**Background**

A school for remote pilots needs its own fixed-wing training UAV: a radio-controlled, propeller-driven aeroplane on a steerable tricycle undercarriage. Students fly it within sight, from mown grass in fair weather, and they land it badly. The school wants 20 a year. It already stocks two-stroke petrol mix and 7.4 V battery packs with their chargers.

**Goals**

- One hour in the air on one filling.
- Cruise at 80 km/h or more; stall below 70 km/h at take-off mass.
- Survive a 4 g pull-out.
- Take 480 N upwards on each main wheel and 300 N on the nose gear in a hard landing.
- Let the crew stop the engine by a switch at least 600 mm from the propeller. Loss of the radio signal must stop it too.

**Constraints**

- Span 3,000 mm, the class that students go on to fly.
- Mass 14.9 kg dry, or 16 kg with 1.1 kg of fuel.
- At least 150 mm between propeller and ground as it stands.
- Taken apart, nothing longer than 1.7 m, to fit the school's van.
- All on-board electrics run on 7.4 V.
- Surfaces near the fuel bear spilt petrol; the outside bears summer sun.
- Cost to build: EUR 6,000 an aircraft, with at most EUR 8,000 of tooling for the whole type.
- The maker is a small workshop for wood, sheet plastic and light metalwork. It can't laminate fibre composites, and two fitters do all the assembly.

---

## What a student's mistakes ask for

My running mass estimate is above the brief's 16 kg: about 18.4 kg at take-off. I size the loads for that.

- Pull-out: 18.4 kg × 9.81 × 4 = 722 N of lift.
- Landing: 480 N at each main wheel, and 300 N at the nose, which I split over two small wheels.
- Stall: with a lift coefficient of 1.3, 70 km/h needs 0.60 m² of wing. A chord of 330 mm, tapering from 520 mm out to 170 mm at the tips, gives about 0.8 m² and a stall near 61 km/h. That leaves room for a heavy aircraft and a slow student.

## Keeping people away from the propeller

| Choice | Alternative | Why it loses |
|---|---|---|
| Engine behind the wing | Engine in the nose | The stop switch would sit 600 mm back, under or behind the wing, where it is harder to reach |
| Two booms | One central boom | It would have to cross the 483 mm propeller disc |
| Inverted V-tail | Two fins and a tailplane | Three moving surfaces and servos against two; the V also ties the booms together at its apex |
| Two wing panels | One-piece wing | 3.0 m does not go into 1.7 m |

The booms stand 990 mm apart and clear the propeller tips by more than 230 mm. The switches sit in the pod's flanks, ahead of the wing and about 760 mm from the propeller.

This layout is tail-heavy. Four steel plates, 2.18 kg together, stand about 580 mm ahead of the balance point. Without them it would move aft by 2.18 × 583 / 15.1 = 84 mm, a third of the mean chord. Fine plates of 0.1 kg behind the nose bulkhead trim the rest through the hatch.

## A wing that comes apart in the middle

A carbon tube, 30 × 27 mm and 1,200 mm long, joins the panels. At 4 g each half lifts 361 N at 653 mm from the centre, so the tube sees 236 N·m / 912 mm³ = 259 MPa. Carbon tube with most of its fibres lengthwise stands about 600 MPa; the supplier's own figure is still to be had.

Carrying carbon on to the tips would more than double the tube. Outside 600 mm the moment is only 72 N·m, so two spruce webs 6 mm thick take over. At their first rib notch they see 35 MPa, and clear spruce breaks near 70 MPa.

The tail twists the wing through the booms. Between the pod and each boom, two bought carbon sheets of 0.5 mm and two plywood webs close a torsion box. Its stiffness, estimated at 4,300 N·m², is still to be measured.

## Sheet and sticks, since we can't laminate

Laminated shells would have to be bought, with a mould for each. Eight one-sided forming plugs cover the hull, cover, wing and tail, which should hold the tooling down, though it is still to be costed. Thin sheet buckles, so foam ribs and stringers back it up. Each formed piece parts on one plane and has drafted walls, so the wing has no washout.

| Pieces | Material | Process | What it asks of the shape |
|---|---|---|---|
| Pod hull | PETG, painted | Vacuum forming, routing | Draft of 3° |
| Pod cover, wing and tail skins | ASA, painted near the fuel | Vacuum forming | Parting on a plane |
| Frames, trays, many ribs | Birch plywood | Laser; firewall routed | Flat, tabs and slots |
| Spar webs | Spruce | Laser | Grain along the span |
| Stringers, foam ribs; nose cores | Rigid foam | Laser; routing | Flat faces or a flat back |
| Lugs, saddles, cradles, mounts, hatch | PA12 | Powder printing | Free form, no tools at 20 a year |
| Main legs | Aluminium 7075-T6 | Laser, four bends | One thickness |
| Clevises, links, lever | Aluminium 6061-T6 | Milling | Few set-ups |
| Hubs, spacers | Aluminium 6061-T6 | Turning | Round |
| Nose strut, fork, damper lug | 42CrMo4 | Sawing, milling, silver brazing | Sockets and saddles |
| Ailerons, ruddervators | Cedar | Sawn strip | Constant section |

Plywood round the tank and engine is varnished, and the hull is painted with polyurethane against petrol. So are the pod cover and the wing's underside out to the booms, as petrol crazes bare ASA.

## Legs that don't throw it back into the air

A plain bent spring would return most of the landing's energy. So each foot of the 8 mm bow carries a short parallelogram with a coil spring and hydraulic damper, which adds about 30 mm of damped travel and keeps the wheel upright.

The bow is worst at the edge of its seat, 339 mm from the wheel: 480 × 339 / 533 mm³ = 305 MPa, against about 500 MPa at yield. Its four M6 screws sit 35 mm inside that edge, so each takes 163 N·m / 35 mm / 2 = 2.3 kN. A bridge 16 mm thick in the cross member holds them. That member is bolted between two plywood frames, which pass the load up to the wing saddles.

At the nose, the two wheels trail on a lever that swings 45°, held by two tension springs and a damper. The strut turns in two acetal blocks 70 mm apart.

## Six equal servos

Top speed in level flight is set by the propeller: 0.254 m pitch × 125 rev/s = 32 m/s, a dynamic pressure of 627 Pa. I let all of it bear on a surface at half its chord. One servo type gives 1.8 N·m lasting and 2.9 N·m stalled. At neutral, that holds the ailerons in a dive up to 32 × √(2.0 / 0.76) = 52 m/s.

| Axis | Needs | Has at neutral, lasting |
|---|---|---|
| Aileron | 627 × 0.044 m² × 27.5 mm = 0.76 N·m | 1.8 × 28/25 = 2.0 N·m |
| Ruddervator | 627 × 0.0285 m² × 21 mm = 0.38 N·m | 1.9 N·m |
| Steering, standing | 34 N × 0.8 × 44 mm = 1.2 N·m | 1.8 N·m |

The engine is a bought 40 cc two-stroke: 3.3 kW at 7,500 rpm is 4.2 N·m, straight to the propeller. It stands on four standoffs with bushes of fluorosilicone, which costs more than plain silicone but hardly swells in petrol. Carbon tubes, dampers, tyres, bearings and hinges are bought as well.

## Power, leads and fuel

Two 7.4 V packs feed the board through ideal diodes, so one may fail. Each servo has its own fuse. Ignition has a separate pack, and the receiver must hold its cut-off shut, so a lost signal should stop the engine.

Aileron leads run through the ribs and tail leads through the booms, with plugs wherever the aircraft comes apart. No screw crosses a boom's bore, so a lead passes with its plugs on. Fuelling valve and vent sit beside the tank, in the hull's left flank.

## Building and servicing it

The fitters build frames, trays, tank and electrics into one chassis on the bench and bond it into the hull. The nose leg goes in from below; engine, main gear, cover and hatch follow. Wing panels slide onto the joiner and are strapped down with four M6. Tail and booms push into the sockets as one unit, each boom clamped by two M4. The propeller goes on last. In service the hatch gives access to packs, radio and fine plates with the wing on; the tank needs the wing and cover off.

## Check against the brief

The model below doesn't yet have the changes that the mass row calls for. It isn't released without them.

| Target | Verdict |
|---|---|
| Span 3,000 mm | Met: 3,000 mm |
| 14.9 kg dry | Missed: about 17.3 kg by estimate with leads and paint, of which 2.4 kg is trim weight; 18.4 kg with fuel. A longer nose and a lighter tail must cut the ballast, how far is still to be worked out, and any excess that is left must be put to the school |
| One hour | To be tested; the 1.5 l tank holds 1.1 kg |
| Cruise 80 km/h | To be tested; pitch speed is 114 km/h |
| Stall below 70 km/h | To be tested; 61 km/h worked |
| 4 g | To be tested; joiner and webs have margin, the glued joints need a proof load |
| Landing loads | To be tested by drops; bow and its screws have margin, while the nose strut and lever must first be worked out at 300 N |
| Propeller clearance 150 mm | Met: 182 mm unloaded, about 165 mm once the legs give under its weight |
| Switch 600 mm away | Met: about 760 mm |
| Stop on lost signal | To be tested with the transmitter off; the cut-off opens without pulses, so the receiver's failsafe must be set to stop them, not to repeat the last |
| 7.4 V | Met: servos, controller, receiver, ignition and cut-off are all bought for 7.4 V |
| Longest piece 1.7 m | Met: wing panel with its pin, 1.52 m |
| Petrol and sun | To be tested; polyurethane covers the hull and the ASA near the fuel, and the engine's bushes are fluorosilicone, but painted and varnished samples are still to be tested for petrol and sun |
| EUR 6,000, tooling EUR 8,000 | Not costed; served by formed sheet, spruce outer spars, printed fittings and a single servo type. Parts, plugs and fitters' hours must be priced before release |

Weak spots:

- The ballast is the price of the rear engine, though not at its present weight; how much can go is open.
- Full ruddervator may still move the tail by some 38 mm as the wing twists and the booms bend. What that does to control and flutter must be worked out before release; if it is too much, the booms or the box sheets must be stiffer.
- The pod's seams are unsealed, so it stays a fair-weather aircraft.

design.py (build123d, millimetres) builds the pieces and their assembly, and ends with product, the parts list, where each made piece names the folder of its shop programs. Its other words: bodies: what moves as one, the first standing still; joins: how the copies of a body hold; joints: a tree, each at 0 in the pose drawn; stops: copies that meet at the end of a range; loops: pins that close a linkage; rolls: how it runs on the floor; springs: their two ends; cables: drawn only; order: each copy with the way it comes from, and how far; show: about six seconds of the product at work; along: threaded on before the wire is fixed; yearly: how many are made in a year; spec: the ratings, loads, sizes and flows of such a product; drives: what moves each axis; balances: it walks, flies, swims or balances. Part 1 of 6:

FILE: design.py
"""A radio-controlled twin-boom pusher for training remote pilots, with an inverted V-tail and tricycle gear."""

from functools import cache
from math import asin, atan2, cos, degrees, hypot, pi, radians, sin, sqrt, tan

from build123d import *

# Sizes run from the wing's root leading edge: x to the left wing, y aft, z up.

# ---------------------------------------------------------------- sizes

POD_PITCH = 4  # nose-up, standing on its wheels
INCIDENCE = 2  # wing and booms to the pod
BOND = 0.15  # glue line
TRIM = 0.09  # formed skins end this far short of a seam
BEARING_PRESS, BUSH_PRESS = 0.01, 0.03  # interference
EDGE = 0.3  # chamfer on turned ends

# Against petrol, two-pack polyurethane covers the PETG hull, the ASA cover and the wing's underside out to the booms, and the plywood round tank and engine is varnished.
SEAM_Z, POD_WALL, POD_DRAFT = -75, 1.5, 3
POD_ROWS = [  # y, half width, height over the seam, depth under it, fullness of the top
    (-550, 0, 0, 0, 2.1),
    (-541, 26, 20, 28, 2.1),
    (-516, 51, 40, 55, 2.1),
    (-477, 74, 59, 82, 2.1),
    (-417, 95, 78, 111, 2.1),
    (-325, 117, 94, 145, 2.1),
    (-240, 128, 99, 165, 2.2),
    (-150, 131, 94, 174, 2.3),
    (-60, 128, 79, 171, 2.5),
    (0, 124, 65, 164, 2.7),
    (60, 118, 56, 153, 2.9),
    (130, 111, 55, 137, 3.0),
    (190, 104, 56, 122, 3.0),
    (270, 94, 57, 104, 3.0),
    (350, 82, 57, 87, 3.0),
]
BELLY_FULLNESS = 2.3
NOSE_Y, POD_END = POD_ROWS[0][0], POD_ROWS[-1][0]
HATCH = [(82, -417), (96, -3)]  # front and rear corner
HATCH_CORNER, HATCH_GAP = 12, 0.8
SWITCH_Y, SWITCH_TURN, SWITCH_D = -250, 14, 19
LOUVRE_Y, LOUVRE_TURN, LOUVRE, LOUVRE_SLOTS = -160, 12, (19, 22, 6), (3, 2, 4)  # a side vent's stem, flange and depth; its slots' count, width and pitch
LEAD_WELL, LEAD_WELL_Y = (100, 120, 15), 130  # under the wing

# Frames and trays inside the pod
FRAME_T, FIREWALL_T, TRAY_T = 6, 9, 4
BULKHEAD_Y, WING_FRAME_Y, FIREWALL_Y = -420, -3, POD_END - FIREWALL_T / 2
TRAY_Z, FLOOR_Z, SHELF_Z = -96, -160, -76  # top faces
TAB_W, TAB_PLAY = 24, 0.2
TRAY_TABS, FLOOR_TABS, SHELF_TABS = (-55, 55), (-25, 25), (-40, 40)
CHEEK_X, CHEEK_DEPTH, CHEEK_TAB_Z, HORN_X = 52, 52, -106, 54
LUG_REACH, LUG_W, LUG_H, LUG_TENON, LUG_HOLE = 10, 12, 13, 5, 4.4
SEAM_TAB, SEAM_TAB_CROWN, SEAM_TAB_Y, SILL_Y = (24, 14, 2.5), 260, (-470, -310, -205, -100, 110, 210), (-310, -210, -110)
LUGS = {  # station of the frame, the side of it, degrees round from the seam
    "Nose lug": (BULKHEAD_Y + FRAME_T / 2, 1, 9),
    "Middle lug": (WING_FRAME_Y + FRAME_T / 2, 1, 10),
    "Rear lug": (FIREWALL_Y - FIREWALL_T / 2, -1, 14),
    "Front hatch lug": (BULKHEAD_Y + FRAME_T / 2, 1, 62),
    "Rear hatch lug": (WING_FRAME_Y - FRAME_T / 2, -1, 66),
}
SADDLE_W, SADDLE_H, SADDLE_Z = 14, 16, -53
SADDLE_INSERT = (8.7, 8, 12.7)  # melt-in insert M6: knurl, hole, length
BALLAST, BALLAST_CORNER, BALLAST_PLATES, BALLAST_Z, BALLAST_BOLTS = (100, 76, 10), 25, 4, -83, [(25, -108), (-25, -108), (0, -58)]
BALLAST_REACH, BALLAST_POST, BALLAST_THREAD, BALLAST_HOLE = 82, (18, 8.5, 4), 19, 7.2  # the stack's front from the bulkhead; a stand-off's body, and its spigot's size and length
POST_WASHER = (17, 6.4, 3)  # DIN 7349, it bridges the spigot's hole
FINE_TRIM, FINE_PLATES, FINE_BOLT = (64, 22, 10), 2, (18, -34)
VENT_AT, FILLER_AT = (40, 25), (152, 6)  # station, and degrees under the left seam: beside the tank, in reach with the cover off

# Wing: no washout, as each skin parts on the chord plane
HALF_SPAN, PANEL_END, KINK = 1500, 1410, 520
ROOT_CHORD, TIP_CHORD, TIP_LEAD = 330, 170, 45
THICKNESS, CAMBER = 0.13, 0.02
SKIN, TRAILING_EDGE = 0.8, 1.2
TIP_ROWS = [(PANEL_END, TIP_LEAD, TIP_CHORD, 0), (1435, 54, 157, 1), (1460, 68, 138, 3), (1482, 84, 115, 6), (1494, 98, 93, 8), (HALF_SPAN, 112, 66, 9)]  # x, leading edge, chord, rise
FLAP, FLAP_T, FLAP_EDGE, FLAP_BEVEL = 55, 12, 2, 3.5
HINGE_Z, HINGE_GAP, HINGE_D, HINGE_STEM, HINGE_INSETS = 3, 1.2, 4.6, 20, (30, 100)  # insets on aileron and ruddervator
KEEPER, KEEPER_SCREW = (24, 14, 9), (7, 13)  # over the end hinges
AILERON_IN, AILERON_END_GAP = 610, 2
STRAP_X, STRAP_W, STRAP_T = 72.5, 22, 2.5
WING_BOLTS, POST_D, POST_TOP, POST_FOOT, STRAP_TOP = (40, 220), 16, 14, -15, 25

# Inside the wing
RIB_T, ROOT_RIB_T, BOLT_RIB_T, WEB_T, RIB_BRIDGE = 3, 6, 8, 6, 6
JOINER_D, JOINER_WALL, JOINER_LENGTH, JOINER_Y, JOINER_Z = 30, 1.5, 1200, 98, 6
SLEEVE_D, SLEEVE_WALL, SLEEVE_LENGTH = 32, 0.9, 600.3
WEB_Y, TONGUE, TONGUE_RUN, BLOCK_FLAT = (77, 119), 26, 30, 22
BOX_Y, BOX_WEB, BOX_SHEET, BOX_RIB_T, BOX_BAYS = (54, 206), 3, 0.5, 6, 5  # the torsion box from wing bolts to boom, 4,300 N m2
FOAM_RIB_X, FOAM_RIB_T, NOSE_CORE = 37.5, 10, (30, 60)  # the nose core's back, at the kink and at the tip
STRINGER_T, STRINGER_BRIDGE = 4, 7  # rigid foam behind the skins leaves no panel wider than 40
STRINGERS = [(160, 1280, 22.5), (200, 990, 12), (240, 680, 0), (282, 600, 0)]  # y, outer end, room over the servo's bay
INNER_STRINGERS = [y for y, _, _ in STRINGERS if y > BOX_Y[1]]
LEAD_Y, LEAD_Z, LEAD_HOLE, LEAD_X = 138, 5, 14, 20
PIN_Y, PIN_Z, PIN_D = 245, 4, 8
HINGE_SPAR, WALL_DRAFT = (8, 9), 5
BAY_X, BAY_Y, BAY_D, BAY_BORE, BAY_SCREWS = 780, 167, 88, 72, 80

# Booms: carbon tube, ground outside
BOOM_X, BOOM_D, BOOM_BORE, BOOM_PLAY = 495, 25, 23, 0.04
DOUBLER_BORE, DOUBLER_LENGTH, DOUBLER_BAND = 19, 70, (13, 12)  # the tapped band's bore passes a lead plug
SOCKET_D, SOCKET_WALL, SOCKET_Y, SOCKET_DEPTH = 30, 3, (170, 560), 150
SOCKET_TAPER, SOCKET_LIP, SOCKET_BOLT_Y = 70, 27.6, 535
SOCKET_RELIEF, SOCKET_SLIT, KEY_PIN = (27, 205), (2, 60), (4, 8, 180)  # the pin's size, length and y
SOCKET_PILOT, UNREAMED, BOOM_LEAD_IN = 24.75, 0.5, (0.25, 1.5)  # at the socket's shoulder
BOOM_BOX = 44  # between the ribs beside a socket
BELLY_Y, FAIRING_R, FAIRING_NOSE = SOCKET_Y[0] + 8, 24.5, 55  # under the wing, where the cradle closes round the socket
CRADLE_Y, CRADLE_WALL, CRADLE_RING = (70, 280), 2.5, 22
CENTRE_RIBS = (BOOM_X - (BOOM_BOX + RIB_T) / 2, BOOM_X + (BOOM_BOX + RIB_T) / 2)
OUTER_RIBS = (SLEEVE_LENGTH + RIB_T / 2, BAY_X - 60, BAY_X + 60, 1020, 1210, PANEL_END - 14)

# Tail: x along a panel from the boom, y aft from its leading edge
TAIL_Y, TAIL_ANGLE = 1340, 47
TAIL_SPAN = BOOM_X / cos(radians(TAIL_ANGLE))
TAIL_FIXED, TAIL_T, TAIL_SKIN = 125, 16, 0.5
RUDDER, RUDDER_T, RUDDER_SPAR = 42, 9.5, (8, 8)  # the ruddervator has the aileron's wedge, and takes the same horn and keepers
TAIL_ROOT, TAIL_TOP, TAIL_PLUG = 25, 700, 12
RUDDERVATOR_X = (16, 695)
TAIL_SERVO, TAIL_SEAT, TAIL_WINDOW = (418, 62), 8.5, (57, 24)
APEX_SCREW_X = 595
TAIL_SPAR, TAIL_SPAR_WALL, TAIL_SPAR_Y, TAIL_SPAR_X = 8, 0.8, 36, (12, 710)
TAIL_LEAD_Y, APEX_BAR, TAIL_NOSE, TAIL_SPACES = 100, 6, 14, (10, 6)  # spaces between ribs below and above the servo
SHOE_D, SHOE_NOSE, SHOE_SPIGOT, SHOE_BORE = 27, -20, 50, 20
SHOE_BOLT_Y, SHOE_BAND = SHOE_NOSE - 22, (15, 10, 9)  # the window in its screws' band passes a lead plug

# Standard servo, 40 x 20 x 38 with holes on 48 x 10; z = 0 under its lugs, on its shaft
SERVO, SERVO_BELOW, SERVO_OFFSET, SERVO_HOLES, SERVO_LUG = (40, 20, 38), 27, 10, (48, 10), 2.5
SERVO_BAY, SERVO_MOUNT, LEAD_NOTCH, PILOT = (41, 21), (64, 28, 8), (5.5, 4), 2.3
ARM, ARM_Z, ARM_T, HORN, HORN_T, HORN_SCREW = 25, 13, 4, 28, 3, (5.5, 16)
BALL_W, LINK_REACH = 8, 20
BALL_Z = ARM_Z + ARM_T + BALL_W / 2
LONG_LINK, SHORT_LINK = 85, 63
AILERON_THROW, TAIL_THROW, STEERING_LOCK, THROTTLE_THROW = (-15, 20), 25, 32, 37.5

# Main gear: x from the centreline, z from the axle
BOW_Y, BOW_Z, BOW_RAKE, WHEEL_X, MAIN_TYRE = 210, -200, 5, 389, (146, 44)  # the bow's seat; raked aft, it gives 17 degrees of tip-back
BOW_T, BOW_R, BOW_TOP, BOW_W, LEG_SLOPE = 8, 48, 258, (50, 30), 52.5
KNEE, FOOT_Z, BOW_TAPER = (297, 58), -11, (20, 180)
BOW_BOLTS, CROSS_MEMBER, CROSS_BOLT = (30, 20), (100, 40, 58), (43, -149)  # 35 inside the seat's edges, each screw takes 2.3 kN on landing
CLEVIS_W, CLEVIS_GAP, CLEVIS_DEPTH, PIVOT_X, PIVOT_D = 30, 18.2, 23, 15, 6
LINK, LINK_DROOP, LINK_TRAVEL, LINK_PITCH, LINK_BOSS, LINK_W = 35, 20, 50, 35, 13, 16
OUTER_PIVOT_Z, EYE_Z = -15, 36
INNER_PIVOT_Z = OUTER_PIVOT_Z + LINK * sin(radians(LINK_DROOP))
CARRIER_X = KNEE[0] + 2 * PIVOT_X + LINK * cos(radians(LINK_DROOP))
BLOCK_WEB, CARRIER_WEB, BRACKET_WEB = 7, 6, 8
BLOCK_SCREWS, BRACKET_SCREWS, BRACKET_PIN = (7, 22), (196, 214), (27, 192)  # the bracket's are measured up the leg
BUSH_D, BUSH_LENGTH = 8, 6
EYE, STRUT_D, SEAT_T, SEAT_SPIGOT = 19, 18, 3, 12.4
MAIN_SPRING = {"wire": 2.5, "outer": 18, "active_coils": 15, "free_length": 97, "fitted_length": 80, "ends": "closed"}
DAMPER_ROD, DAMPER_STUD, DAMPER_GUIDE, DAMPER_STROKE, PISTON = 6, (5, 9), 12, 32, (11, 8)  # main and nose dampers
BUFFER = (11, DAMPER_ROD, 12)  # on a damper's rod, it ends the travel
MAIN_HUB = {"seat": 56, "flange": 60, "width": 34, "dish": 51, "core": 24, "bearing": (8, 22, 7), "way": 19}
HUB_HOLES = (8, 10, 19)  # count, size, radius

# Nose gear: y and z of the lever are measured from its pivot
STRUT_Y, NOSE_TUBE, NOSE_TUBE_WALL, STRUT_TOP, LEVER_Z = -398, 16, 2, -69, -437
NOSE_TYRE, NOSE_TRACK, NOSE_TRAIL, SHIM_T = (100, 31), 44, 44, 0.5
LEVER_T, LEVER_EYE, LEVER_KNEE, LEVER_TRAVEL = 8, (-17, 38), 5, 45  # 53 at the wheels, which a hard level landing takes up
FORK, FORK_GAP, FORK_SLOT, FORK_SOCKET, FORK_SLEEVE, BRAZE_PLAY = 20, 10.2, 20, (24, 40), 19.5, 0.1
FORK_BUSH, PIVOT_SLEEVE = (10, 12, 18), 6.25  # a bush's bore, outside and flange; a sleeve's length
ANCHOR_Z, SPRING_X, BOBBIN_END, BOBBIN_D, BOBBIN_GROOVE = -317, 16.5, 20.5, 10, 7
NOSE_SPRING = {"wire": 2.2, "outer": 12, "active_coils": 31, "ends": "hooks"}
NOSE_PRELOAD = 3.7
DAMPER_HEAD, DAMPER_FOOT, NOSE_DAMPER_D, DAMPER_LUG = (22, 140), (30, -12), 15.6, (13, 7, 16)  # behind the strut
DAMPER_FORK, DAMPER_GAP = (25, 16), (15, 8.2)  # from the pin, and across
NOSE_HUB = {"seat": 40, "flange": 44, "width": 24, "dish": 33, "core": 16, "bearing": (6, 13, 5), "way": 11}
STEERING_BLOCK, BLOCK_Z, BLOCK_BOLT_X, COLLAR = (54, 32, 12), (-159, -89), 20, (28, 12)
DOG_SCREW, DOG = (5, 6), (3.5, 1.5)  # the set screws of collar and arm, and their points

# Engine: y from its mounting face, z from the crankshaft
ENGINE_Y, CRANK_Z, MOUNT_SQUARE, MOUNT_T = 400, -85, 70, 6
STANDOFF_D, ISOLATOR_T, ISOLATOR = 14, 4, (16, 11, 8)  # flange, spigot and bore of a bush
CYLINDER_Y, CYLINDER_D, HEAD_Z, PROP_Y = 42, 70, 118, 110
CARB_SHAFT, FUEL_INLET = (8, -22), -27
MUFFLER, MUFFLER_AT, MUFFLER_BOLTS = (72, 56, 40), (83, CYLINDER_Y, 62), 32
PROP_D, PROP_PITCH, PROP_HUB, PROP_CIRCLE, PROP_ANGLE = 483, 254, (46, 22), 29, 28
BLADE = [(16, 30, 17), (45, 36, 13), (80, 44, 9), (120, 45, 7), (165, 40, 5), (205, 31, 3.5), (PROP_D / 2, 21, 2)]  # radius, chord, thickness
SCOOP_W, SCOOP_LENGTH, SCOOP_TOP, SCOOP_H, SCOOP_T, SCOOP_R = 52, 50, -3, 37, 1, 1.5
SCOOP_TAB, SCOOP_SCREW = (14, 13), (34, -33.5)

# Equipment: sizes and the places of their middles
RADIO_PACK, RADIO_PACK_AT, RADIO_STRAP_Y = (42, 72, 44), (56, -377), -367
IGNITION_PACK, IGNITION_PACK_AT = (34, 90, 16), (-35, -292)
BOARD, BOARD_AT, BOARD_HOLES, BOARD_POST = (100, 76, 1.6), (0, -142), (92, 68), 6
SUPPLY_PLUGS, SIGNAL_PLUG, SERVO_PLUGS = [(20, -30), (-20, -30)], (0, 33), [(x, 17) for x in (35, -35, 21, -21, 7, -7)]
CONTROLLER, CONTROLLER_AT = (82, 50, 16), (-25, -65)
RECEIVER, RECEIVER_AT = (28, 48, 15), (60, -65)
IGNITION, IGNITION_AT = (38, 60, 24), (49, 272)
CUT_OFF, CUT_OFF_AT = (18, 40, 10), (-45, 285)
TANK, TANK_Y, TANK_STRAPS = (100, 165, 96), 90, (50, 130)
PAD_T, BAND_W, BAND_T, GROMMET_D = 3, 20, 1.2, 9
PLUG, LEAD_PLUG = (10, 25, 11), (10, 25, 7.5)  # latching plugs of 3 mm pitch, each drawn as one with its socket
PACK_PLUG, PACK_SOCKET = (10, 5, 12), 6
LEAD, LEAD_COIL = 3, (11.3, 6)  # the spare lead in a boom's socket: radius and turns

COLLAR_Z, STEERING_ARM_Z = BLOCK_Z[0] - STEERING_BLOCK[2] / 2 - COLLAR[1] - 0.1, BLOCK_Z[1] + STEERING_BLOCK[2] / 2
GEAR_FRAME_Y = (BOW_Y - (CROSS_MEMBER[1] + FRAME_T) / 2, BOW_Y + (CROSS_MEMBER[1] + FRAME_T) / 2)
MAIN_Y, MAIN_Z = BOW_Y + BOW_TOP * sin(radians(BOW_RAKE)), BOW_Z - BOW_TOP * cos(radians(BOW_RAKE))
STEERING_SERVO_Y = STRUT_Y + SHORT_LINK
THROTTLE_SERVO_Y = ENGINE_Y + CARB_SHAFT[1] - LONG_LINK
THROTTLE_Z = SHELF_Z + SERVO_MOUNT[2] + BALL_Z
FUEL_HOLE, SPARK_HOLE, SENSOR_HOLE, DRAIN_Y = (22, -97), (56, -57), (-56, -60), (-90, 8, 243)

# ---------------------------------------------------------------- frames of reference

UP = (Align.CENTER, Align.CENTER, Align.MIN)
DOWN = (Align.CENTER, Align.CENTER, Align.MAX)
CUT = Mode.SUBTRACT


def aim(point, z_dir, x_dir=None):
    """The place at a point with its z along a direction."""
    z_dir = Vector(z_dir).normalized()
    if x_dir is not None:
        x_dir = Vector(x_dir) - z_dir * Vector(x_dir).dot(z_dir)
    return Plane(origin=point, x_dir=x_dir, z_dir=z_dir).location


def point(place, x=0, y=0, z=0):
    return (place * Pos(x, y, z)).position


def way(place, x=0, y=0, z=0):
    return (point(place, x, y, z) - point(place)).normalized()


def across(place, own="x"):
    """The place on the right side, for a piece that is symmetric (or mirrored) along its own axis."""
    origin, x_dir, z_dir = (Vector(-v.X, v.Y, v.Z) for v in (point(place), way(place, x=1), way(place, z=1)))
    return aim(origin, -z_dir if own == "z" else z_dir, -x_dir if own == "x" else x_dir)


def pair(*places, own="x"):
    """The places on the left side, then their fellows on the right."""
    return [*places, *(across(p, own) for p in places)]


def grid(across_x, across_y):
    return [(sx * across_x / 2, sy * across_y / 2) for sx in (1, -1) for sy in (1, -1)]


POD_HEIGHT = MAIN_TYRE[0] / 2 + MAIN_Y * sin(radians(POD_PITCH)) - MAIN_Z * cos(radians(POD_PITCH))
POD = Pos(0, 0, POD_HEIGHT) * Rot(-POD_PITCH, 0, 0)
WING_ON_POD = Rot(-INCIDENCE, 0, 0)
WING = POD * WING_ON_POD
GEAR = POD * Pos(0, MAIN_Y, MAIN_Z) * Rot(BOW_RAKE, 0, 0)
ENGINE = POD * Pos(0, ENGINE_Y, CRANK_Z)
TAIL = WING * Pos(BOOM_X, TAIL_Y, 0) * Rot(0, TAIL_ANGLE - 180, 0)  # z to the inside of the V
NOSE_AXLE_Z = (NOSE_TYRE[0] / 2 - POD_HEIGHT + (STRUT_Y + NOSE_TRAIL) * sin(radians(POD_PITCH))) / cos(radians(POD_PITCH))
LEVER_AXLE = (NOSE_TRAIL, NOSE_AXLE_Z - LEVER_Z)

# ---------------------------------------------------------------- pod


def spline(knots, values):
    """The natural cubic through the values, as a function."""
    n = len(knots)
    bend, rest = [0.0] * n, [0.0] * n
    for i in range(1, n - 1):
        before, after = knots[i] - knots[i - 1], knots[i + 1] - knots[i]
        pivot = before * bend[i - 1] + 2 * (before + after)
        bend[i] = -after / pivot
        rest[i] = (6 * ((values[i + 1] - values[i]) / after - (values[i] - values[i - 1]) / before) - before * rest[i - 1]) / pivot
    for i in range(n - 2, -1, -1):
        bend[i] = bend[i] * bend[i + 1] + rest[i]

    def value(u):
        i = min(max(sum(k <= u for k in knots) - 1, 0), n - 2)
        step = knots[i + 1] - knots[i]
        b = (u - knots[i]) / step
        a = 1 - b
        return a * values[i] + b * values[i + 1] + ((a**3 - a) * bend[i] + (b**3 - b) * bend[i + 1]) * step**2 / 6

    return value


POD_LINES = [spline([sqrt(row[0] - NOSE_Y) for row in POD_ROWS], [row[k] for row in POD_ROWS]) for k in (1, 2, 3, 4)]


def pod_surface(run, turn, side):
    """A point of the cover (side 1) or hull (-1), run squared behind the nose and turn degrees round from the left seam."""
    half, height, depth, fullness = (line(run) for line in POD_LINES)
    high, n = (height, fullness) if side > 0 else (depth, BELLY_FULLNESS)
    c, s = cos(radians(turn)), sin(radians(turn))
    reach = (abs(c) ** n + abs(s) ** n) ** (-1 / n)
    rise = high * reach * s
    return Vector((half - rise * tan(radians(POD_DRAFT))) * reach * c, NOSE_Y + run**2, SEAM_Z + side * rise)


def pod_normal(run, turn, side):
    along = pod_surface(run + 0.01, turn, side) - pod_surface(run - 0.01, turn, side)
    around = pod_surface(run, turn + 0.05, side) - pod_surface(run, turn - 0.05, side)
    return (along.cross(around) * side).normalized()


def pod_point(y, turn, side, inset=0.0):
    """The point at station y that lies inset under the outside."""
    station = y
    for _ in range(4):
        run = sqrt(station - NOSE_Y)
        found = pod_surface(run, turn, side) - pod_normal(run, turn, side) * inset
        station += y - found.Y
    return Vector(found.X, y, SEAM_Z if turn in (0, 180) else found.Z)


def hull_point(y, z, inset=0.0):
    """The point of the hull's left side at a station and a height."""
    low, high = 0.01, 80
    for _ in range(16):
        turn = (low + high) / 2
        found = pod_point(y, turn, -1, inset)
        low, high = (turn, high) if found.Z > z else (low, turn)
    return found


def on_pod(y, turn, side, inset=0.0):
    """A place on the shell, with z outward and x aft."""
    run = sqrt(y - NOSE_Y)
    normal = pod_normal(run, turn, side)
    return aim(pod_surface(run, turn, side) - normal * inset, normal, (0, 1, 0))


POD_TURNS = [180 * k / 24 for k in range(25)]


@cache
def pod_body(side, inset=0.0, past=0.0, skirt=False):
    """The solid half of the pod above or below the seam; with a skirt it reaches over the seam."""
    first, last, count, sections = 0.5, sqrt(POD_END + 170 - NOSE_Y), 37, []
    for k in range(count):
        run = first + (last - first) * k / (count - 1)
        points = [pod_surface(run, t, side) - pod_normal(run, t, side) * inset for t in POD_TURNS]
        if k in (0, count - 1):
            points = [Vector(p.X, NOSE_Y + run**2 + inset * (k == 0), p.Z) for p in points]
        points[0], points[-1] = (Vector(p.X, p.Y, SEAM_Z) for p in (points[0], points[-1]))
        if skirt:
            points = [points[0] * 2 - points[1], *points, points[-1] * 2 - points[-2]]
        sections.append(Wire([Edge.make_spline(points, parameters=list(range(len(points)))), Edge.make_line(points[-1], points[0])]))
    return Solid.make_loft(sections).split(Plane.XZ.offset(-POD_END - past), Keep.TOP)


@cache
def pod_shell(side):
    shell = pod_body(side) - pod_body(side, POD_WALL, 3, True)
    return shell.solid().split(Plane((0, 0, SEAM_Z + side * TRIM), z_dir=(0, 0, side)))


def hatch_outline(grow=0.0):
    (front_x, front_y), (rear_x, rear_y) = HATCH
    with BuildSketch() as outline:
        Polygon((front_x + grow, front_y - grow), (rear_x + grow, rear_y + grow), (-rear_x - grow, rear_y + grow), (-front_x - grow, front_y - grow), align=None)
        fillet(outline.vertices(), HATCH_CORNER + grow)
    return outline.sketch


def lead_well():
    """The opening through which a hand reaches the wing plugs."""
    with BuildSketch() as well:
        with Locations((0, LEAD_WELL_Y)):
            RectangleRounded(*LEAD_WELL)
    return well.sketch


def belly_window():
    """The opening for the gear's cross member"""
    with BuildSketch() as window:
        with Locations((0, BOW_Y)):
            RectangleRounded(CROSS_MEMBER[0] + 2, CROSS_MEMBER[1] + 1.4, 3.5)
    return window.sketch


def lug_place(name, inset=0.0):
    station, side, turn = LUGS[name]
    return on_pod(station + side * LUG_REACH, turn, 1, inset)


def lug_tenon(name):
    """Where a lug's tenon enters its frame, with z into the frame."""
    station, side, _ = LUGS[name]
    lug = lug_place(name, POD_WALL + BOND)
    start, along = point(lug, z=LUG_TENON - LUG_H), way(lug, x=1)
    return aim(start + along * (station - start.Y) / along.Y, (0, -side, 0), way(lug, y=1))


def lug_tenons(*names):
    """The middle of each tenon on its frame, and its angle there."""
    for tenon in pair(*map(lug_tenon, names)):
        at, edge = point(tenon), way(tenon, x=1)
        yield (at.X, at.Z), degrees(atan2(edge.Z, edge.X))


def lug_mortises(*names):
    with BuildSketch() as mortises:
        for at, angle in lug_tenons(*names):
            with Locations(at):
                Rectangle(LUG_TENON + TAB_PLAY, LUG_TENON + TAB_PLAY, rotation=angle)
    return mortises.sketch


def seam_place(y):
    """A place inside the seam, with z outward and x aft."""
    ahead, middle, behind = (pod_point(y + s, 0, -1, POD_WALL + BOND / 3) for s in (-1, 0, 1))
    return aim(middle, (behind - ahead).cross(Vector(0, 0, 1)), behind - ahead)


def sill_place(y):
    """A place under the edge of the hatch's opening, with z outward and x aft."""
    ends = []
    for station in (y - 2, y + 2):
        (front_x, front_y), (rear_x, rear_y) = HATCH
        edge, low, high = front_x + (rear_x - front_x) * (station - front_y) / (rear_y - front_y) + 2 * HATCH_GAP, 1, 89
        for _ in range(20):
            turn = (low + high) / 2
            low, high = (turn, high) if pod_point(station, turn, 1, POD_WALL).X > edge else (low, turn)
        ends.append(pod_point(station, turn, 1, POD_WALL + BOND / 2))
    along, normal = (ends[1] - ends[0]).normalized(), pod_normal(sqrt(y - NOSE_Y), turn, 1)
    return aim((ends[0] + ends[1]) / 2, normal - along * normal.dot(along), along)


COVER_LUGS, HATCH_LUGS = list(LUGS)[:3], list(LUGS)[3:]
SWITCHES = pair(on_pod(SWITCH_Y, SWITCH_TURN, -1), own="y")
LOUVRES = pair(on_pod(LOUVRE_Y, LOUVRE_TURN, 1), own="y")
VENT, FILLER = on_pod(*VENT_AT, -1), on_pod(*FILLER_AT, -1)
WING_POSTS = [WING_ON_POD * Pos(x, y, POST_FOOT) for x in (STRAP_X, -STRAP_X) for y in WING_BOLTS]

# Holes in the shells: the place on the outside with z outward, the size, the depth
HULL_HOLES = [
    (aim(pod_point(STRUT_Y, 90, -1) - (0, 0, 5), (0, 0, -1)), COLLAR[0] + 2, 18),  # the nose leg comes out with its collar
    *((place, 6.2, 5) for place in (VENT, FILLER)),
    *((on_pod(y, 90, -1), 4, 3) for y in DRAIN_Y),  # a drain at the low end of each bay
    *((place, SWITCH_D + 0.25, 5) for place in SWITCHES),
]
COVER_HOLES = [
    *((place, LUG_HOLE, 5) for name in COVER_LUGS for place in pair(lug_place(name), own="y")),
    *((place * Pos(0, 0, 3), POST_D + 2, 34) for place in WING_POSTS),
    *((place, LOUVRE[0] + 0.25, 5) for place in LOUVRES),
]
HATCH_HOLES = [(place, LUG_HOLE, 5) for name in HATCH_LUGS for place in pair(lug_place(name), own="y")]
HOLE_LEAD = 6  # a drill starts this far off a curved skin


def drills(holes):
    """The room that each drill sweeps."""
    return [Solid.make_cylinder(d / 2, depth + HOLE_LEAD, Plane(place * Pos(0, 0, -depth))) for place, d, depth in holes]


def make_pod_hull():
    shell, window = pod_shell(-1), belly_window()
    with BuildPart() as hull:
        add(shell)
        extrude(window, -300, mode=CUT)
        add(drills(HULL_HOLES), mode=CUT)
    return hull.part


def make_pod_cover():
    shell, openings = pod_shell(1), (hatch_outline(HATCH_GAP), lead_well())
    with BuildPart() as cover:
        add(shell)
        for opening in openings:
            extrude(opening, 100, both=True, mode=CUT)
        add(drills(COVER_HOLES), mode=CUT)
    return cover.part


HATCH_SLANT = 45  # as it stands in the powder


def make_hatch():
    shell, outline = pod_shell(1), hatch_outline()
    with BuildPart() as hatch:
        add(shell)
        extrude(outline, 100, both=True, mode=Mode.INTERSECT)
        add(drills(HATCH_HOLES), mode=CUT)
    return hatch.part.rotate(Axis.X, HATCH_SLANT, transform=True)


def frame_outline(y, thickness, margin=0.0):
    """The inside of the pod round a frame, in x and z."""
    centre = Vector(0, y, SEAM_Z)
    with BuildSketch() as outline:
        with BuildLine():
            halves = {}
            for side in (1, -1):
                faces = [[pod_point(y + d * thickness / 2, t, side, POD_WALL + BOND + margin) for d in (-1, 1)] for t in POD_TURNS]
                halves[side] = [(p.X, p.Z) for p in (min(two, key=lambda p: (p - centre).length) for two in faces)]
            for side in (1, -1):
                Spline(halves[1][0], *halves[side][1:-1], halves[1][-1])
        make_face()
    return outline.sketch


def plate(sketch, thickness):
    """A flat piece, centred on its own XY plane."""
    with BuildPart() as flat:
        extrude(sketch, thickness / 2, both=True)
    return flat.part


def tab_slots(tabs, top):
    with BuildSketch() as slots:
        with Locations(*((x, top - TRAY_T / 2) for x in tabs)):
            Rectangle(TAB_W + TAB_PLAY, TRAY_T + 0.3)
    return slots.sketch


def saddle_slots():
    with BuildSketch() as slots:
        with Locations((STRAP_X - 4, SADDLE_Z), (4 - STRAP_X, SADDLE_Z)):
            Rectangle(SADDLE_W + TAB_PLAY, SADDLE_H - 4 + TAB_PLAY)
    return slots.sketch


def cheek_slots():
    with BuildSketch() as slots:
        with Locations((CHEEK_X, CHEEK_TAB_Z), (-CHEEK_X, CHEEK_TAB_Z)):
            Rectangle(TRAY_T + 0.3, TAB_W + TAB_PLAY)
    return slots.sketch


def make_nose_bulkhead():
    outline, slots = frame_outline(BULKHEAD_Y, FRAME_T), [tab_slots(TRAY_TABS, TRAY_Z), lug_mortises("Nose lug", "Front hatch lug")]
    with BuildSketch() as face:
        add(outline)
        add(slots, mode=CUT)
        with Locations(*((s * BLOCK_BOLT_X, z) for s in (1, -1) for z in BLOCK_Z)):
            Circle(4.5 / 2, mode=CUT)
        with Locations(*BALLAST_BOLTS):
            Circle((BALLAST_POST[1] + TAB_PLAY) / 2, mode=CUT)
        with Locations(*((s * FINE_BOLT[0], FINE_BOLT[1]) for s in (1, -1))):
            Circle(6.2 / 2, mode=CUT)
    return plate(face.sketch, FRAME_T)


def make_wing_frame():
    outline, slots = frame_outline(WING_FRAME_Y, FRAME_T), [tab_slots(TRAY_TABS, TRAY_Z), tab_slots(FLOOR_TABS, FLOOR_Z), saddle_slots(), lug_mortises("Middle lug", "Rear hatch lug")]
    with BuildSketch() as face:
        add(outline)
        add(slots, mode=CUT)
        for z, width, height in ((-58, 96, 54), (-131, 170, 38), (-197, 100, 40)):  # lead way and lightening
            with Locations((0, z)):
                RectangleRounded(width, height, 18, mode=CUT)
    return plate(face.sketch, FRAME_T)


def make_gear_frame():
    """Its two horns carry the gear's load up to the wing saddles."""
    outline, slots = frame_outline(GEAR_FRAME_Y[0], FRAME_T), tab_slots(FLOOR_TABS, FLOOR_Z)
    with BuildSketch() as face:
        add(outline)
        with Locations((0, FLOOR_Z + 35)):
            RectangleRounded(2 * HORN_X, 200, 12, align=(Align.CENTER, Align.MIN), mode=CUT)
        with Locations((0, SADDLE_Z - SADDLE_H / 2 - BOND)):
            Rectangle(300, 200, align=(Align.CENTER, Align.MIN), mode=CUT)
        add(slots, mode=CUT)
        with Locations((HORN_X + 18, -100), (-HORN_X - 18, -100)):
            Circle(LEAD_HOLE / 2, mode=CUT)
        with Locations(*((s * CROSS_BOLT[0], CROSS_BOLT[1]) for s in (1, -1))):
            Circle(6.2 / 2, mode=CUT)
    return plate(face.sketch, FRAME_T)


def make_rear_frame():
    outline, slots = frame_outline(GEAR_FRAME_Y[1], FRAME_T), [tab_slots(SHELF_TABS, SHELF_Z), saddle_slots(), cheek_slots()]
    with BuildSketch() as face:
        add(outline)
        add(slots, mode=CUT)
        for z, width, height in ((-50, 96, 32), (-111, 84, 40)):  # leads above the shelf, the fuel line below
            with Locations((0, z)):
                RectangleRounded(width, height, 15, mode=CUT)
        with Locations(*((s * CROSS_BOLT[0], CROSS_BOLT[1]) for s in (1, -1))):
            Circle(6.2 / 2, mode=CUT)
    return plate(face.sketch, FRAME_T)


SCOOP_PILOTS = [(aim((s * SCOOP_SCREW[0], SCOOP_SCREW[1], -FIREWALL_T / 2), (0, 0, -1)), 2, FIREWALL_T + 1) for s in (1, -1)]


def firewall_mortises():
    """Routed, with round ends, for the shelf, the cheeks and the rear lugs."""
    shelf = [((x, SHELF_Z - TRAY_T / 2), 0, TAB_W, TRAY_T) for x in SHELF_TABS]
    cheeks = [((x, CHEEK_TAB_Z), 90, TAB_W, TRAY_T) for x in (CHEEK_X, -CHEEK_X)]
    lugs = [(at, angle, LUG_TENON, LUG_TENON) for at, angle in lug_tenons("Rear lug")]
    with BuildSketch() as mortises:
        for at, angle, length, width in shelf + cheeks + lugs:
            with Locations(at):
                SlotCenterToCenter(length - 1, width + TAB_PLAY, rotation=angle)
    return mortises.sketch


def make_firewall():
    outline, slots = frame_outline(FIREWALL_Y, FIREWALL_T), firewall_mortises()
    with BuildPart() as firewall:
        with BuildSketch():
            add(outline)
            add(slots, mode=CUT)
            with Locations(*((x, CRANK_Z + z) for x, z in grid(MOUNT_SQUARE, MOUNT_SQUARE))):
                Circle(ISOLATOR[1] / 2, mode=CUT)
            with Locations((CARB_SHAFT[0] - ARM + 2, THROTTLE_Z)):
                SlotOverall(18, 13, mode=CUT)
            with Locations(FUEL_HOLE, SPARK_HOLE, SENSOR_HOLE):
                Circle(GROMMET_D / 2, mode=CUT)
            with Locations(SPARK_HOLE):
                Rectangle(6.5, 60, align=(Align.CENTER, Align.MIN), mode=CUT)  # the spark lead is laid in, as its cap passes no hole
        extrude(amount=FIREWALL_T / 2, both=True)
        add(drills(SCOOP_PILOTS), mode=CUT)
    return firewall.part


def tray_outline(edge, tabs, *stations):
    """A tray between two frames, with its left edge through the given points and tabs into the frames at the stations."""
    with BuildSketch() as outline:
        with BuildLine():
            Spline(*edge)
            Spline(*((-x, y) for x, y in edge))
            for x, y in (edge[0], edge[-1]):
                Line((x, y), (-x, y))
        make_face()
        with Locations(*((x, y) for x in tabs for y in stations)):
            Rectangle(TAB_W, 2 * FRAME_T)
    return outline.sketch


def hull_edge(front, rear, z):
    """Points along the inside of the hull at a height."""
    stations = [front + (rear - front) * k / 8 for k in range(9)]
    return [(hull_point(y, z, POD_WALL + BOND).X, y) for y in stations]


def band_slots(width):
    return [(s * (width + BAND_T) / 2, 0) for s in (1, -1)]


def servo_window(ease=0.0):
    """The bay for a servo, with a notch through which its lead goes in beside the case; origin on the shaft."""
    with BuildSketch() as window:
        with Locations((SERVO_OFFSET, 0)):
            Rectangle(*SERVO_BAY)
            Rectangle(SERVO_BAY[0] / 2 + LEAD_NOTCH[0], LEAD_NOTCH[1] + ease, align=(Align.MIN, Align.CENTER))
    return window.sketch


def make_equipment_tray():
    front, rear = BULKHEAD_Y + FRAME_T / 2, WING_FRAME_Y - FRAME_T / 2
    outline, window = tray_outline(hull_edge(front, rear, TRAY_Z - TRAY_T), TRAY_TABS, front, rear), servo_window(2)
    with BuildSketch() as face:
        add(outline)
        with Locations((0, front)):
            RectangleRounded(70, 70, 8, mode=CUT)  # round the nose strut
        with Locations((0, STEERING_SERVO_Y)):
            add(window, rotation=90, mode=CUT)
        for at, pack in (*(((s * RADIO_PACK_AT[0], RADIO_STRAP_Y), RADIO_PACK) for s in (1, -1)), (IGNITION_PACK_AT, IGNITION_PACK)):
            with Locations(at):
                with Locations(*band_slots(pack[0])):
                    Rectangle(4, BAND_W + 2, mode=CUT)
        with Locations(*((s * x, y) for s in (1, -1) for x, y in ((75, SWITCH_Y + 15), (84, BOARD_AT[1])))):
            RectangleRounded(52, 66, 20, mode=CUT)  # lead ways
        with Locations(BOARD_AT):
            with GridLocations(*BOARD_HOLES, 2, 2):
                Circle(3.4 / 2, mode=CUT)
    return plate(face.sketch, TRAY_T)


def make_tank_floor():
    front, rear, half = WING_FRAME_Y + FRAME_T / 2, GEAR_FRAME_Y[0] - FRAME_T / 2, TANK[0] / 2 + 12
    outline = tray_outline([(half, front), (half, rear)], FLOOR_TABS, front, rear)
    with BuildSketch() as face:
        add(outline)
        with Locations(*((0, y) for y in TANK_STRAPS)):
            with Locations(*band_slots(TANK[0])):
                Rectangle(4, BAND_W + 2, mode=CUT)
        with Locations((0, TANK_Y)):
            RectangleRounded(56, 120, 20, mode=CUT)
    return plate(face.sketch, TRAY_T)


def make_engine_shelf():
    front, rear = GEAR_FRAME_Y[1] + FRAME_T / 2, FIREWALL_Y - FIREWALL_T / 2
    outline, window = tray_outline([(74, front), (70, rear)], SHELF_TABS, front, rear), servo_window(2)
    with BuildSketch() as face:
        add(outline)
        with Locations((CARB_SHAFT[0], THROTTLE_SERVO_Y)):
            add(window, rotation=-90, mode=CUT)
    return plate(face.sketch, TRAY_T)


def make_engine_cheek():
    """Two of them and the shelf make a channel, tenoned at both ends, that ties the firewall to the rear frame."""
    front, rear, top = GEAR_FRAME_Y[1] + FRAME_T / 2, FIREWALL_Y - FIREWALL_T / 2, SHELF_Z - TRAY_T
    with BuildSketch() as face:
        with Locations(((front + rear) / 2, top - CHEEK_DEPTH / 2)):
            Rectangle(rear - front, CHEEK_DEPTH)
        with Locations((front, CHEEK_TAB_Z), (rear, CHEEK_TAB_Z)):
            Rectangle(2 * FRAME_T, TAB_W)
    return plate(face.sketch, TRAY_T)


def make_seam_tab():
    """Bonded inside one shell, it stands past its edge: it lines the cover up with the hull, or bears the hatch. Its back is crowned."""
    length, width, thick = SEAM_TAB
    spine, sweep = Axis((0, 0, -SEAM_TAB_CROWN), (0, 1, 0)), degrees(length / SEAM_TAB_CROWN)
    with BuildSketch(Plane.YZ) as section:
        Polygon((0, 0), (-width / 2, -0.6), (-width / 2, -thick), (width / 2, -thick), (width / 2, -0.6), align=None)
    with BuildPart() as tab:
        revolve(section.sketch.rotate(spine, -sweep / 2), spine, sweep)
    return tab.part


def make_lug(name):
    """A boss under the shell for an M3 insert, on a foot that is tenoned and bonded into a frame."""
    side, local = LUGS[name][1], lug_place(name, POD_WALL + BOND).inverse()
    frame = local * lug_tenon(name)
    with BuildPart() as lug:
        Cylinder(4.5, LUG_H, align=DOWN)
        with Locations((-side * 10, 0, -2)):
            Box(20, LUG_W, LUG_H - 2, align=DOWN)
        split(bisect_by=Plane(frame), keep=Keep.BOTTOM)
        with Locations(frame):
            Box(LUG_TENON, LUG_TENON, FRAME_T - 0.5, align=UP)
        Cylinder(4 / 2, LUG_H, align=DOWN, mode=CUT)
    return lug.part


def make_nose_lug():
    return make_lug("Nose lug")


def make_middle_lug():
    return make_lug("Middle lug")


def make_rear_lug():
    return make_lug("Rear lug")


def make_front_hatch_lug():
    return make_lug("Front hatch lug")


def make_rear_hatch_lug():
    return make_lug("Rear hatch lug")


def make_wing_saddle(side=1):
    """A rail tenoned into two frames, with a post for each wing bolt."""
    front, rear = WING_FRAME_Y + FRAME_T / 2, GEAR_FRAME_Y[1] - FRAME_T / 2
    with BuildPart() as saddle:
        with Locations((side * (STRAP_X - 4), (front + rear) / 2, SADDLE_Z)):
            Box(SADDLE_W, rear - front, SADDLE_H)
            Box(SADDLE_W, rear - front + 2 * FRAME_T, SADDLE_H - 4)
        for y in WING_BOLTS:
            post = WING_ON_POD * Pos(side * STRAP_X, y, POST_FOOT)
            length = post.position.Z - SADDLE_Z + SADDLE_H / 2
            with Locations(post):
                Cylinder(POST_D / 2, length - 1, align=DOWN)
                Cylinder(SADDLE_INSERT[1] / 2, length + 2, align=DOWN, mode=CUT)
    return saddle.part


def make_left_wing_saddle():
    return make_wing_saddle(1)


def make_right_wing_saddle():
    return make_wing_saddle(-1)


def make_trim_weight():
    """A stack of these, bolted through, balances the engine and the tail"""
    with BuildSketch() as face:
        with Locations((0, BALLAST_Z)):
            RectangleRounded(*BALLAST[:2], BALLAST_CORNER)
        with Locations(*BALLAST_BOLTS):
            Circle(BALLAST_HOLE / 2, mode=CUT)
    return plate(face.sketch, BALLAST[2])


TRIM_POST = BALLAST_REACH - BALLAST[2] * BALLAST_PLATES


def trim_standoff_profile():
    body, spigot, length = BALLAST_POST
    rear, front = BALLAST_THREAD - length, TRIM_POST - BALLAST_THREAD
    return broken([(6, -length), (spigot, -length), (spigot, 0), (body, 0), (body, TRIM_POST), (6, TRIM_POST), (6, front), (5, front), (5, rear), (6, rear)])


def make_trim_standoff():
    """Tapped at both ends: one screw clamps the weights to it, and another the bulkhead, in which its short spigot is bonded"""
    return turned(trim_standoff_profile())


def make_fine_trim_weight():
    """None to three stand on two fixed bolts, and are changed through the hatch with the wing on; each moves the centre of gravity 3 mm"""
    with BuildSketch() as face:
        with Locations((0, FINE_BOLT[1])):
            RectangleRounded(*FINE_TRIM[:2], 5)
            with GridLocations(2 * FINE_BOLT[0], 0, 2, 1):
                Circle(BALLAST_HOLE / 2, mode=CUT)
    return plate(face.sketch, FINE_TRIM[2])


def make_servo_mount():
    window = servo_window()
    with BuildPart() as mount:
        with BuildSketch():
            with Locations((SERVO_OFFSET, 0)):
                RectangleRounded(*SERVO_MOUNT[:2], 3)
                with GridLocations(*SERVO_HOLES, 2, 2):
                    Circle(PILOT / 2, mode=CUT)
            add(window, mode=CUT)
        extrude(amount=-SERVO_MOUNT[2])
    return mount.part


# ---------------------------------------------------------------- wing

SWEEP = degrees(atan2(ROOT_CHORD - TIP_LEAD - TIP_CHORD, PANEL_END - KINK))  # of the hinge line, forward
DROOP = degrees(atan2(HINGE_Z, FLAP))
FOIL_STEPS = [k / 18 for k in range(19)]


def naca_half(u):
    """Half the thickness of a four-digit section of unit chord and unit thickness."""
    return 5 * (0.2969 * u**0.5 - 0.126 * u - 0.3516 * u**2 + 0.2843 * u**3 - 0.1015 * u**4)


def naca(u, side):
    mean = CAMBER * (1 - ((u - 0.4) / (0.4 if u < 0.4 else 0.6)) ** 2)
    return mean + side * THICKNESS * naca_half(u)


def foil(t, lead, chord, side):
    """The section from its leading edge (t = 0) to the hinge line (1), where it meets the flap strip."""
    run = 1 - cos(pi * t / 2)
    fixed = chord - FLAP
    blend = HINGE_Z + side * FLAP_T / 2 - chord * naca(fixed / chord, side)
    return Vector(lead + fixed * run, chord * naca(fixed * run / chord, side) + blend * run**3)


def under(curve, t, side, inset):
    """The point inset under a section's upper or lower curve."""
    along = (curve(t + 1e-4) - curve(max(t - 1e-4, 0))).normalized() if t else Vector(0, side)
    return curve(t) + Vector(along.Y, -along.X) * side * inset


def taper(x):
    return max(x - KINK, 0) / (PANEL_END - KINK)


def wing_point(x, t, side, inset=0.0):
    share = taper(x)
    return under(lambda t: foil(t, 0, ROOT_CHORD, side) * (1 - share) + foil(t, TIP_LEAD, TIP_CHORD, side) * share, t, side, inset)


def hinge_y(x):
    return wing_point(x, 1, 1).X


def wing_z(x, y, side, inset=0.0):
    """The height of the upper or lower surface."""
    if y > hinge_y(x):
        start = wing_point(x, 1, side).Y
        return start + (side * TRAILING_EDGE - start) * (y - hinge_y(x)) / FLAP - side * inset
    low, high = 0, 1
    for _ in range(24):
        t = (low + high) / 2
        low, high = (t, high) if wing_point(x, t, side, inset).X < y else (low, t)
    return wing_point(x, t, side, inset).Y


def half_section(x, side, inset):
    nose = [Vector(x, p.X, p.Y) for p in (wing_point(x, t, side, inset) for t in FOIL_STEPS)]
    tail = hinge_y(x) + FLAP - inset
    edge = [(0, TRAILING_EDGE - inset)] if inset else [(0.5, TRAILING_EDGE + 0.05), (0, TRAILING_EDGE - 0.5)]
    corners = [nose[-1], *(Vector(x, tail - ahead, side * z) for ahead, z in edge), Vector(x, tail, 0), nose[0]]
    return Wire([Edge.make_spline(nose, parameters=FOIL_STEPS), *(Edge.make_line(a, b) for a, b in zip(corners, corners[1:]))])

@cache
def wing_body(side, inset=0.0, past=0.0):
    """The solid half of the left panel above or below the chord plane, with the boom's blister and the aileron's bay."""
    inner, outer = AILERON_IN - AILERON_END_GAP, PANEL_END + 30
    radius = SOCKET_D / 2 + BOND + SKIN - inset
    belly = radius if side > 0 else FAIRING_R - inset
    with BuildPart() as body:
        add(Solid.make_loft([half_section(x, side, inset) for x in (-past, KINK, PANEL_END + past)], ruled=True))
        for z in (-1, 30):
            with BuildSketch(Plane.XY.offset(side * z)):
                wall = inset + z * tan(radians(WALL_DRAFT))
                corners = [(x, hinge_y(x) - HINGE_GAP - wall) for x in (inner - wall, outer)]
                Polygon(*corners, (outer, 2 * ROOT_CHORD), (inner - wall, 2 * ROOT_CHORD), align=None)
        loft(ruled=True, mode=CUT)
        with BuildSketch():
            with BuildLine():
                nose = EllipticalCenterArc((BOOM_X, BELLY_Y), belly, FAIRING_NOSE - inset, start_angle=270, arc_size=90)
                waist = Spline(nose @ 1, (BOOM_X + radius, ROOT_CHORD - 20), tangents=((0, 1), (0, 1)))
                Polyline(waist @ 1, (BOOM_X + radius, ROOT_CHORD + past), (BOOM_X, ROOT_CHORD + past), nose @ 0)
            make_face()
        revolve(axis=Axis((BOOM_X, 0, 0), (0, -side, 0)), revolution_arc=180)
    return body.part


AILERON = Pos(AILERON_IN, hinge_y(AILERON_IN), HINGE_Z) * Rot(0, 0, -SWEEP) * Rot(-DROOP, 0, 0)
AILERON_LENGTH = (PANEL_END - AILERON_END_GAP - AILERON_IN) / cos(radians(SWEEP))
RUDDERVATOR = Pos(RUDDERVATOR_X[0], TAIL_FIXED, 0)
RUDDERVATOR_LENGTH = RUDDERVATOR_X[1] - RUDDERVATOR_X[0]
AILERON_HINGES, RUDDERVATOR_HINGES = ([inset + (length - 2 * inset) * k / 3 for k in range(4)] for length, inset in zip((AILERON_LENGTH, RUDDERVATOR_LENGTH), HINGE_INSETS))


def hinge_holes(flap, hinges, depth):
    """Holes for the hinges' fixed stems, drilled forward from the hinge line."""
    return [(flap * aim((x, 0, 0), (0, 1, 0)), HINGE_D + 0.1, depth) for x in hinges]


BAY_SLOPE = degrees(atan2(wing_z(BAY_X, BAY_Y + 30, -1) - wing_z(BAY_X, BAY_Y - 30, -1), 60))
BAY = Pos(BAY_X, BAY_Y, wing_z(BAY_X, BAY_Y, -1, SKIN) + 0.8) * Rot(0, 0, -SWEEP) * Rot(BAY_SLOPE, 0, 0)
BAY_SERVO = aim((0, -SERVO_OFFSET, SERVO[1] / 2 + 0.2), (1, 0, 0), (0, 1, 0))
BAY_SCREW_SPOTS = [(BAY_SCREWS / 2 * cos(radians(a)), BAY_SCREWS / 2 * sin(radians(a))) for a in (35, 145, 215, 325)]
BAY_COVER_T = 1.8
AILERON_ROD_X = (AILERON.inverse() * BAY * Pos(BALL_Z, 0, 0)).position.X
TAIL_ROD_X = TAIL_SERVO[0] - SERVO_OFFSET - ARM - RUDDERVATOR_X[0]
HORN_ASIDE = (BALL_W + HORN_T) / 2


def wing_skin_holes(side):
    def square(x, y, d):
        return aim((x, y, wing_z(x, y, side) + side * 3), (0, 0, side)), d, 9

    posts = [square(STRAP_X, y, POST_D + 1) for y in WING_BOLTS]
    if side > 0:
        return [*posts, *hinge_holes(AILERON, AILERON_HINGES, 6)]
    return [*posts, square(LEAD_X, LEAD_Y, LEAD_HOLE), (BAY * Rot(180, 0, 0) * Pos(0, 0, 3), BAY_D, 6)]


def bay_edge(side):
    """The corner that the sheet rounds off where the aileron's bay begins."""
    x, sections = AILERON_IN - AILERON_END_GAP, []
    for y in (hinge_y(x) - 1, hinge_y(x) + FLAP + 1):
        z = side * wing_z(x, y, side)
        wall = x - z * tan(radians(WALL_DRAFT))
        sections.append(Wire.make_polygon([(wall + dx, y, side * (z + dz)) for dx, dz in ((-0.9, 0.4), (0.4, 0.4), (0.4, -0.9))]))
    return Solid.make_loft(sections, ruled=True)


@cache
def wing_skin(side):
    outside, room = wing_body(side), wing_body(side, SKIN, 3)
    with BuildPart() as skin:
        add(outside)
        add(room, mode=CUT)
        add(bay_edge(side), mode=CUT)
        with Locations((PANEL_END / 2, 0, side * (30 + TRIM))):
            Box(PANEL_END - 2 * TRIM, 3 * ROOT_CHORD, 60, mode=Mode.INTERSECT)
        add(drills(wing_skin_holes(side)), mode=CUT)
    return skin.part


def mirrored(shape, plane=Plane.YZ):
    with BuildPart() as other:
        mirror(shape, about=plane)
    return other.part


def make_left_upper_wing_skin():
    return wing_skin(1)


def make_left_lower_wing_skin():
    return wing_skin(-1)


def make_right_upper_wing_skin():
    return mirrored(wing_skin(1))


def make_right_lower_wing_skin():
    return mirrored(wing_skin(-1))


def wing_inside(x, start, end, inset=SKIN + BOND):
    """The room inside the skins at x, in y and z, between two stations."""
    with BuildSketch() as room:
        with BuildLine():
            upper, lower = ([wing_point(x, t, side, inset) for t in FOIL_STEPS] for side in (1, -1))
            Spline(*upper)
            Spline(*lower)
            tail = hinge_y(x) + max(2, FLAP - 20 * inset / (SKIN + BOND))
            Polyline(upper[-1], *((tail, wing_z(x, tail, side, inset)) for side in (1, -1)), lower[-1])
        make_face()
        with Locations(((start + end) / 2, 0)):
            Rectangle(end - start, 100, mode=Mode.INTERSECT)
    return room.sketch


def web_edge(x, y, side, thickness=WEB_T, inset=SKIN + BOND):
    return side * min(side * wing_z(x, y + d * thickness / 2, side, inset) for d in (-1, 1))


def nose_core_back(x):
    return NOSE_CORE[0] + (NOSE_CORE[1] - NOSE_CORE[0]) * taper(x)


def spar_openings(tongues):
    """The hole for the sleeve, and beside it the mortises for the webs' tongues."""
    with BuildSketch() as openings:
        with Locations((JOINER_Y, JOINER_Z)):
            Circle(SLEEVE_D / 2 + 0.1)
        if tongues:
            with Locations(*((y, JOINER_Z) for y in WEB_Y)):
                Rectangle(WEB_T + TAB_PLAY, TONGUE + TAB_PLAY)
    return openings.sketch


def rib_outline(x, thickness):
    """An inner rib is threaded on the sleeve; an outer one drops over both spar webs, behind the nose core."""
    outboard, outer = x + thickness / 2, x > SLEEVE_LENGTH
    start = nose_core_back(outboard) + BOND if outer and x < OUTER_RIBS[-1] else 0
    end = hinge_y(outboard) + (25 if x < AILERON_IN else -HINGE_GAP - SKIN - HINGE_SPAR[0] - 0.4)
    inside, openings = wing_inside(outboard, start, end), spar_openings(x in CENTRE_RIBS)
    with BuildSketch() as rib:
        add(inside)
        if outer:
            with Locations(*((y, web_edge(x, y, 1) - RIB_BRIDGE) for y in WEB_Y)):
                Rectangle(WEB_T + TAB_PLAY, 60, align=(Align.CENTER, Align.MAX), mode=CUT)
            for y in (y for y, reach, _ in STRINGERS if reach > x):
                with Locations((y, web_edge(x, y, 1, STRINGER_T) - STRINGER_BRIDGE - BOND)):
                    Rectangle(STRINGER_T + TAB_PLAY, 20, align=(Align.CENTER, Align.MIN), mode=CUT)
        else:
            add(openings, mode=CUT)
        if x < BAY_X:
            with Locations((LEAD_Y, LEAD_Z)):
                Circle(LEAD_HOLE / 2, mode=CUT)
        if thickness == RIB_T and x < 1000:
            y = 180 if outer else 42
            top, bottom = (wing_z(x, y, side) for side in (1, -1))
            with Locations((y, (top + bottom) / 2)):
                SlotOverall(26, round(top - bottom - 14), mode=CUT)
    return rib.sketch


def make_root_rib():
    outline = rib_outline(ROOT_RIB_T / 2, ROOT_RIB_T)
    with BuildSketch() as face:
        add(outline)
        with Locations((PIN_Y, PIN_Z)):
            Circle(PIN_D / 2 + 0.1, mode=CUT)
    return plate(face.sketch, ROOT_RIB_T)


def make_centre_rib():
    return plate(rib_outline(CENTRE_RIBS[0], RIB_T), RIB_T)


def make_foam_rib():
    return plate(rib_outline(FOAM_RIB_X, FOAM_RIB_T), FOAM_RIB_T)


def make_outer_rib(number):
    return plate(rib_outline(OUTER_RIBS[number - 1], RIB_T), RIB_T)
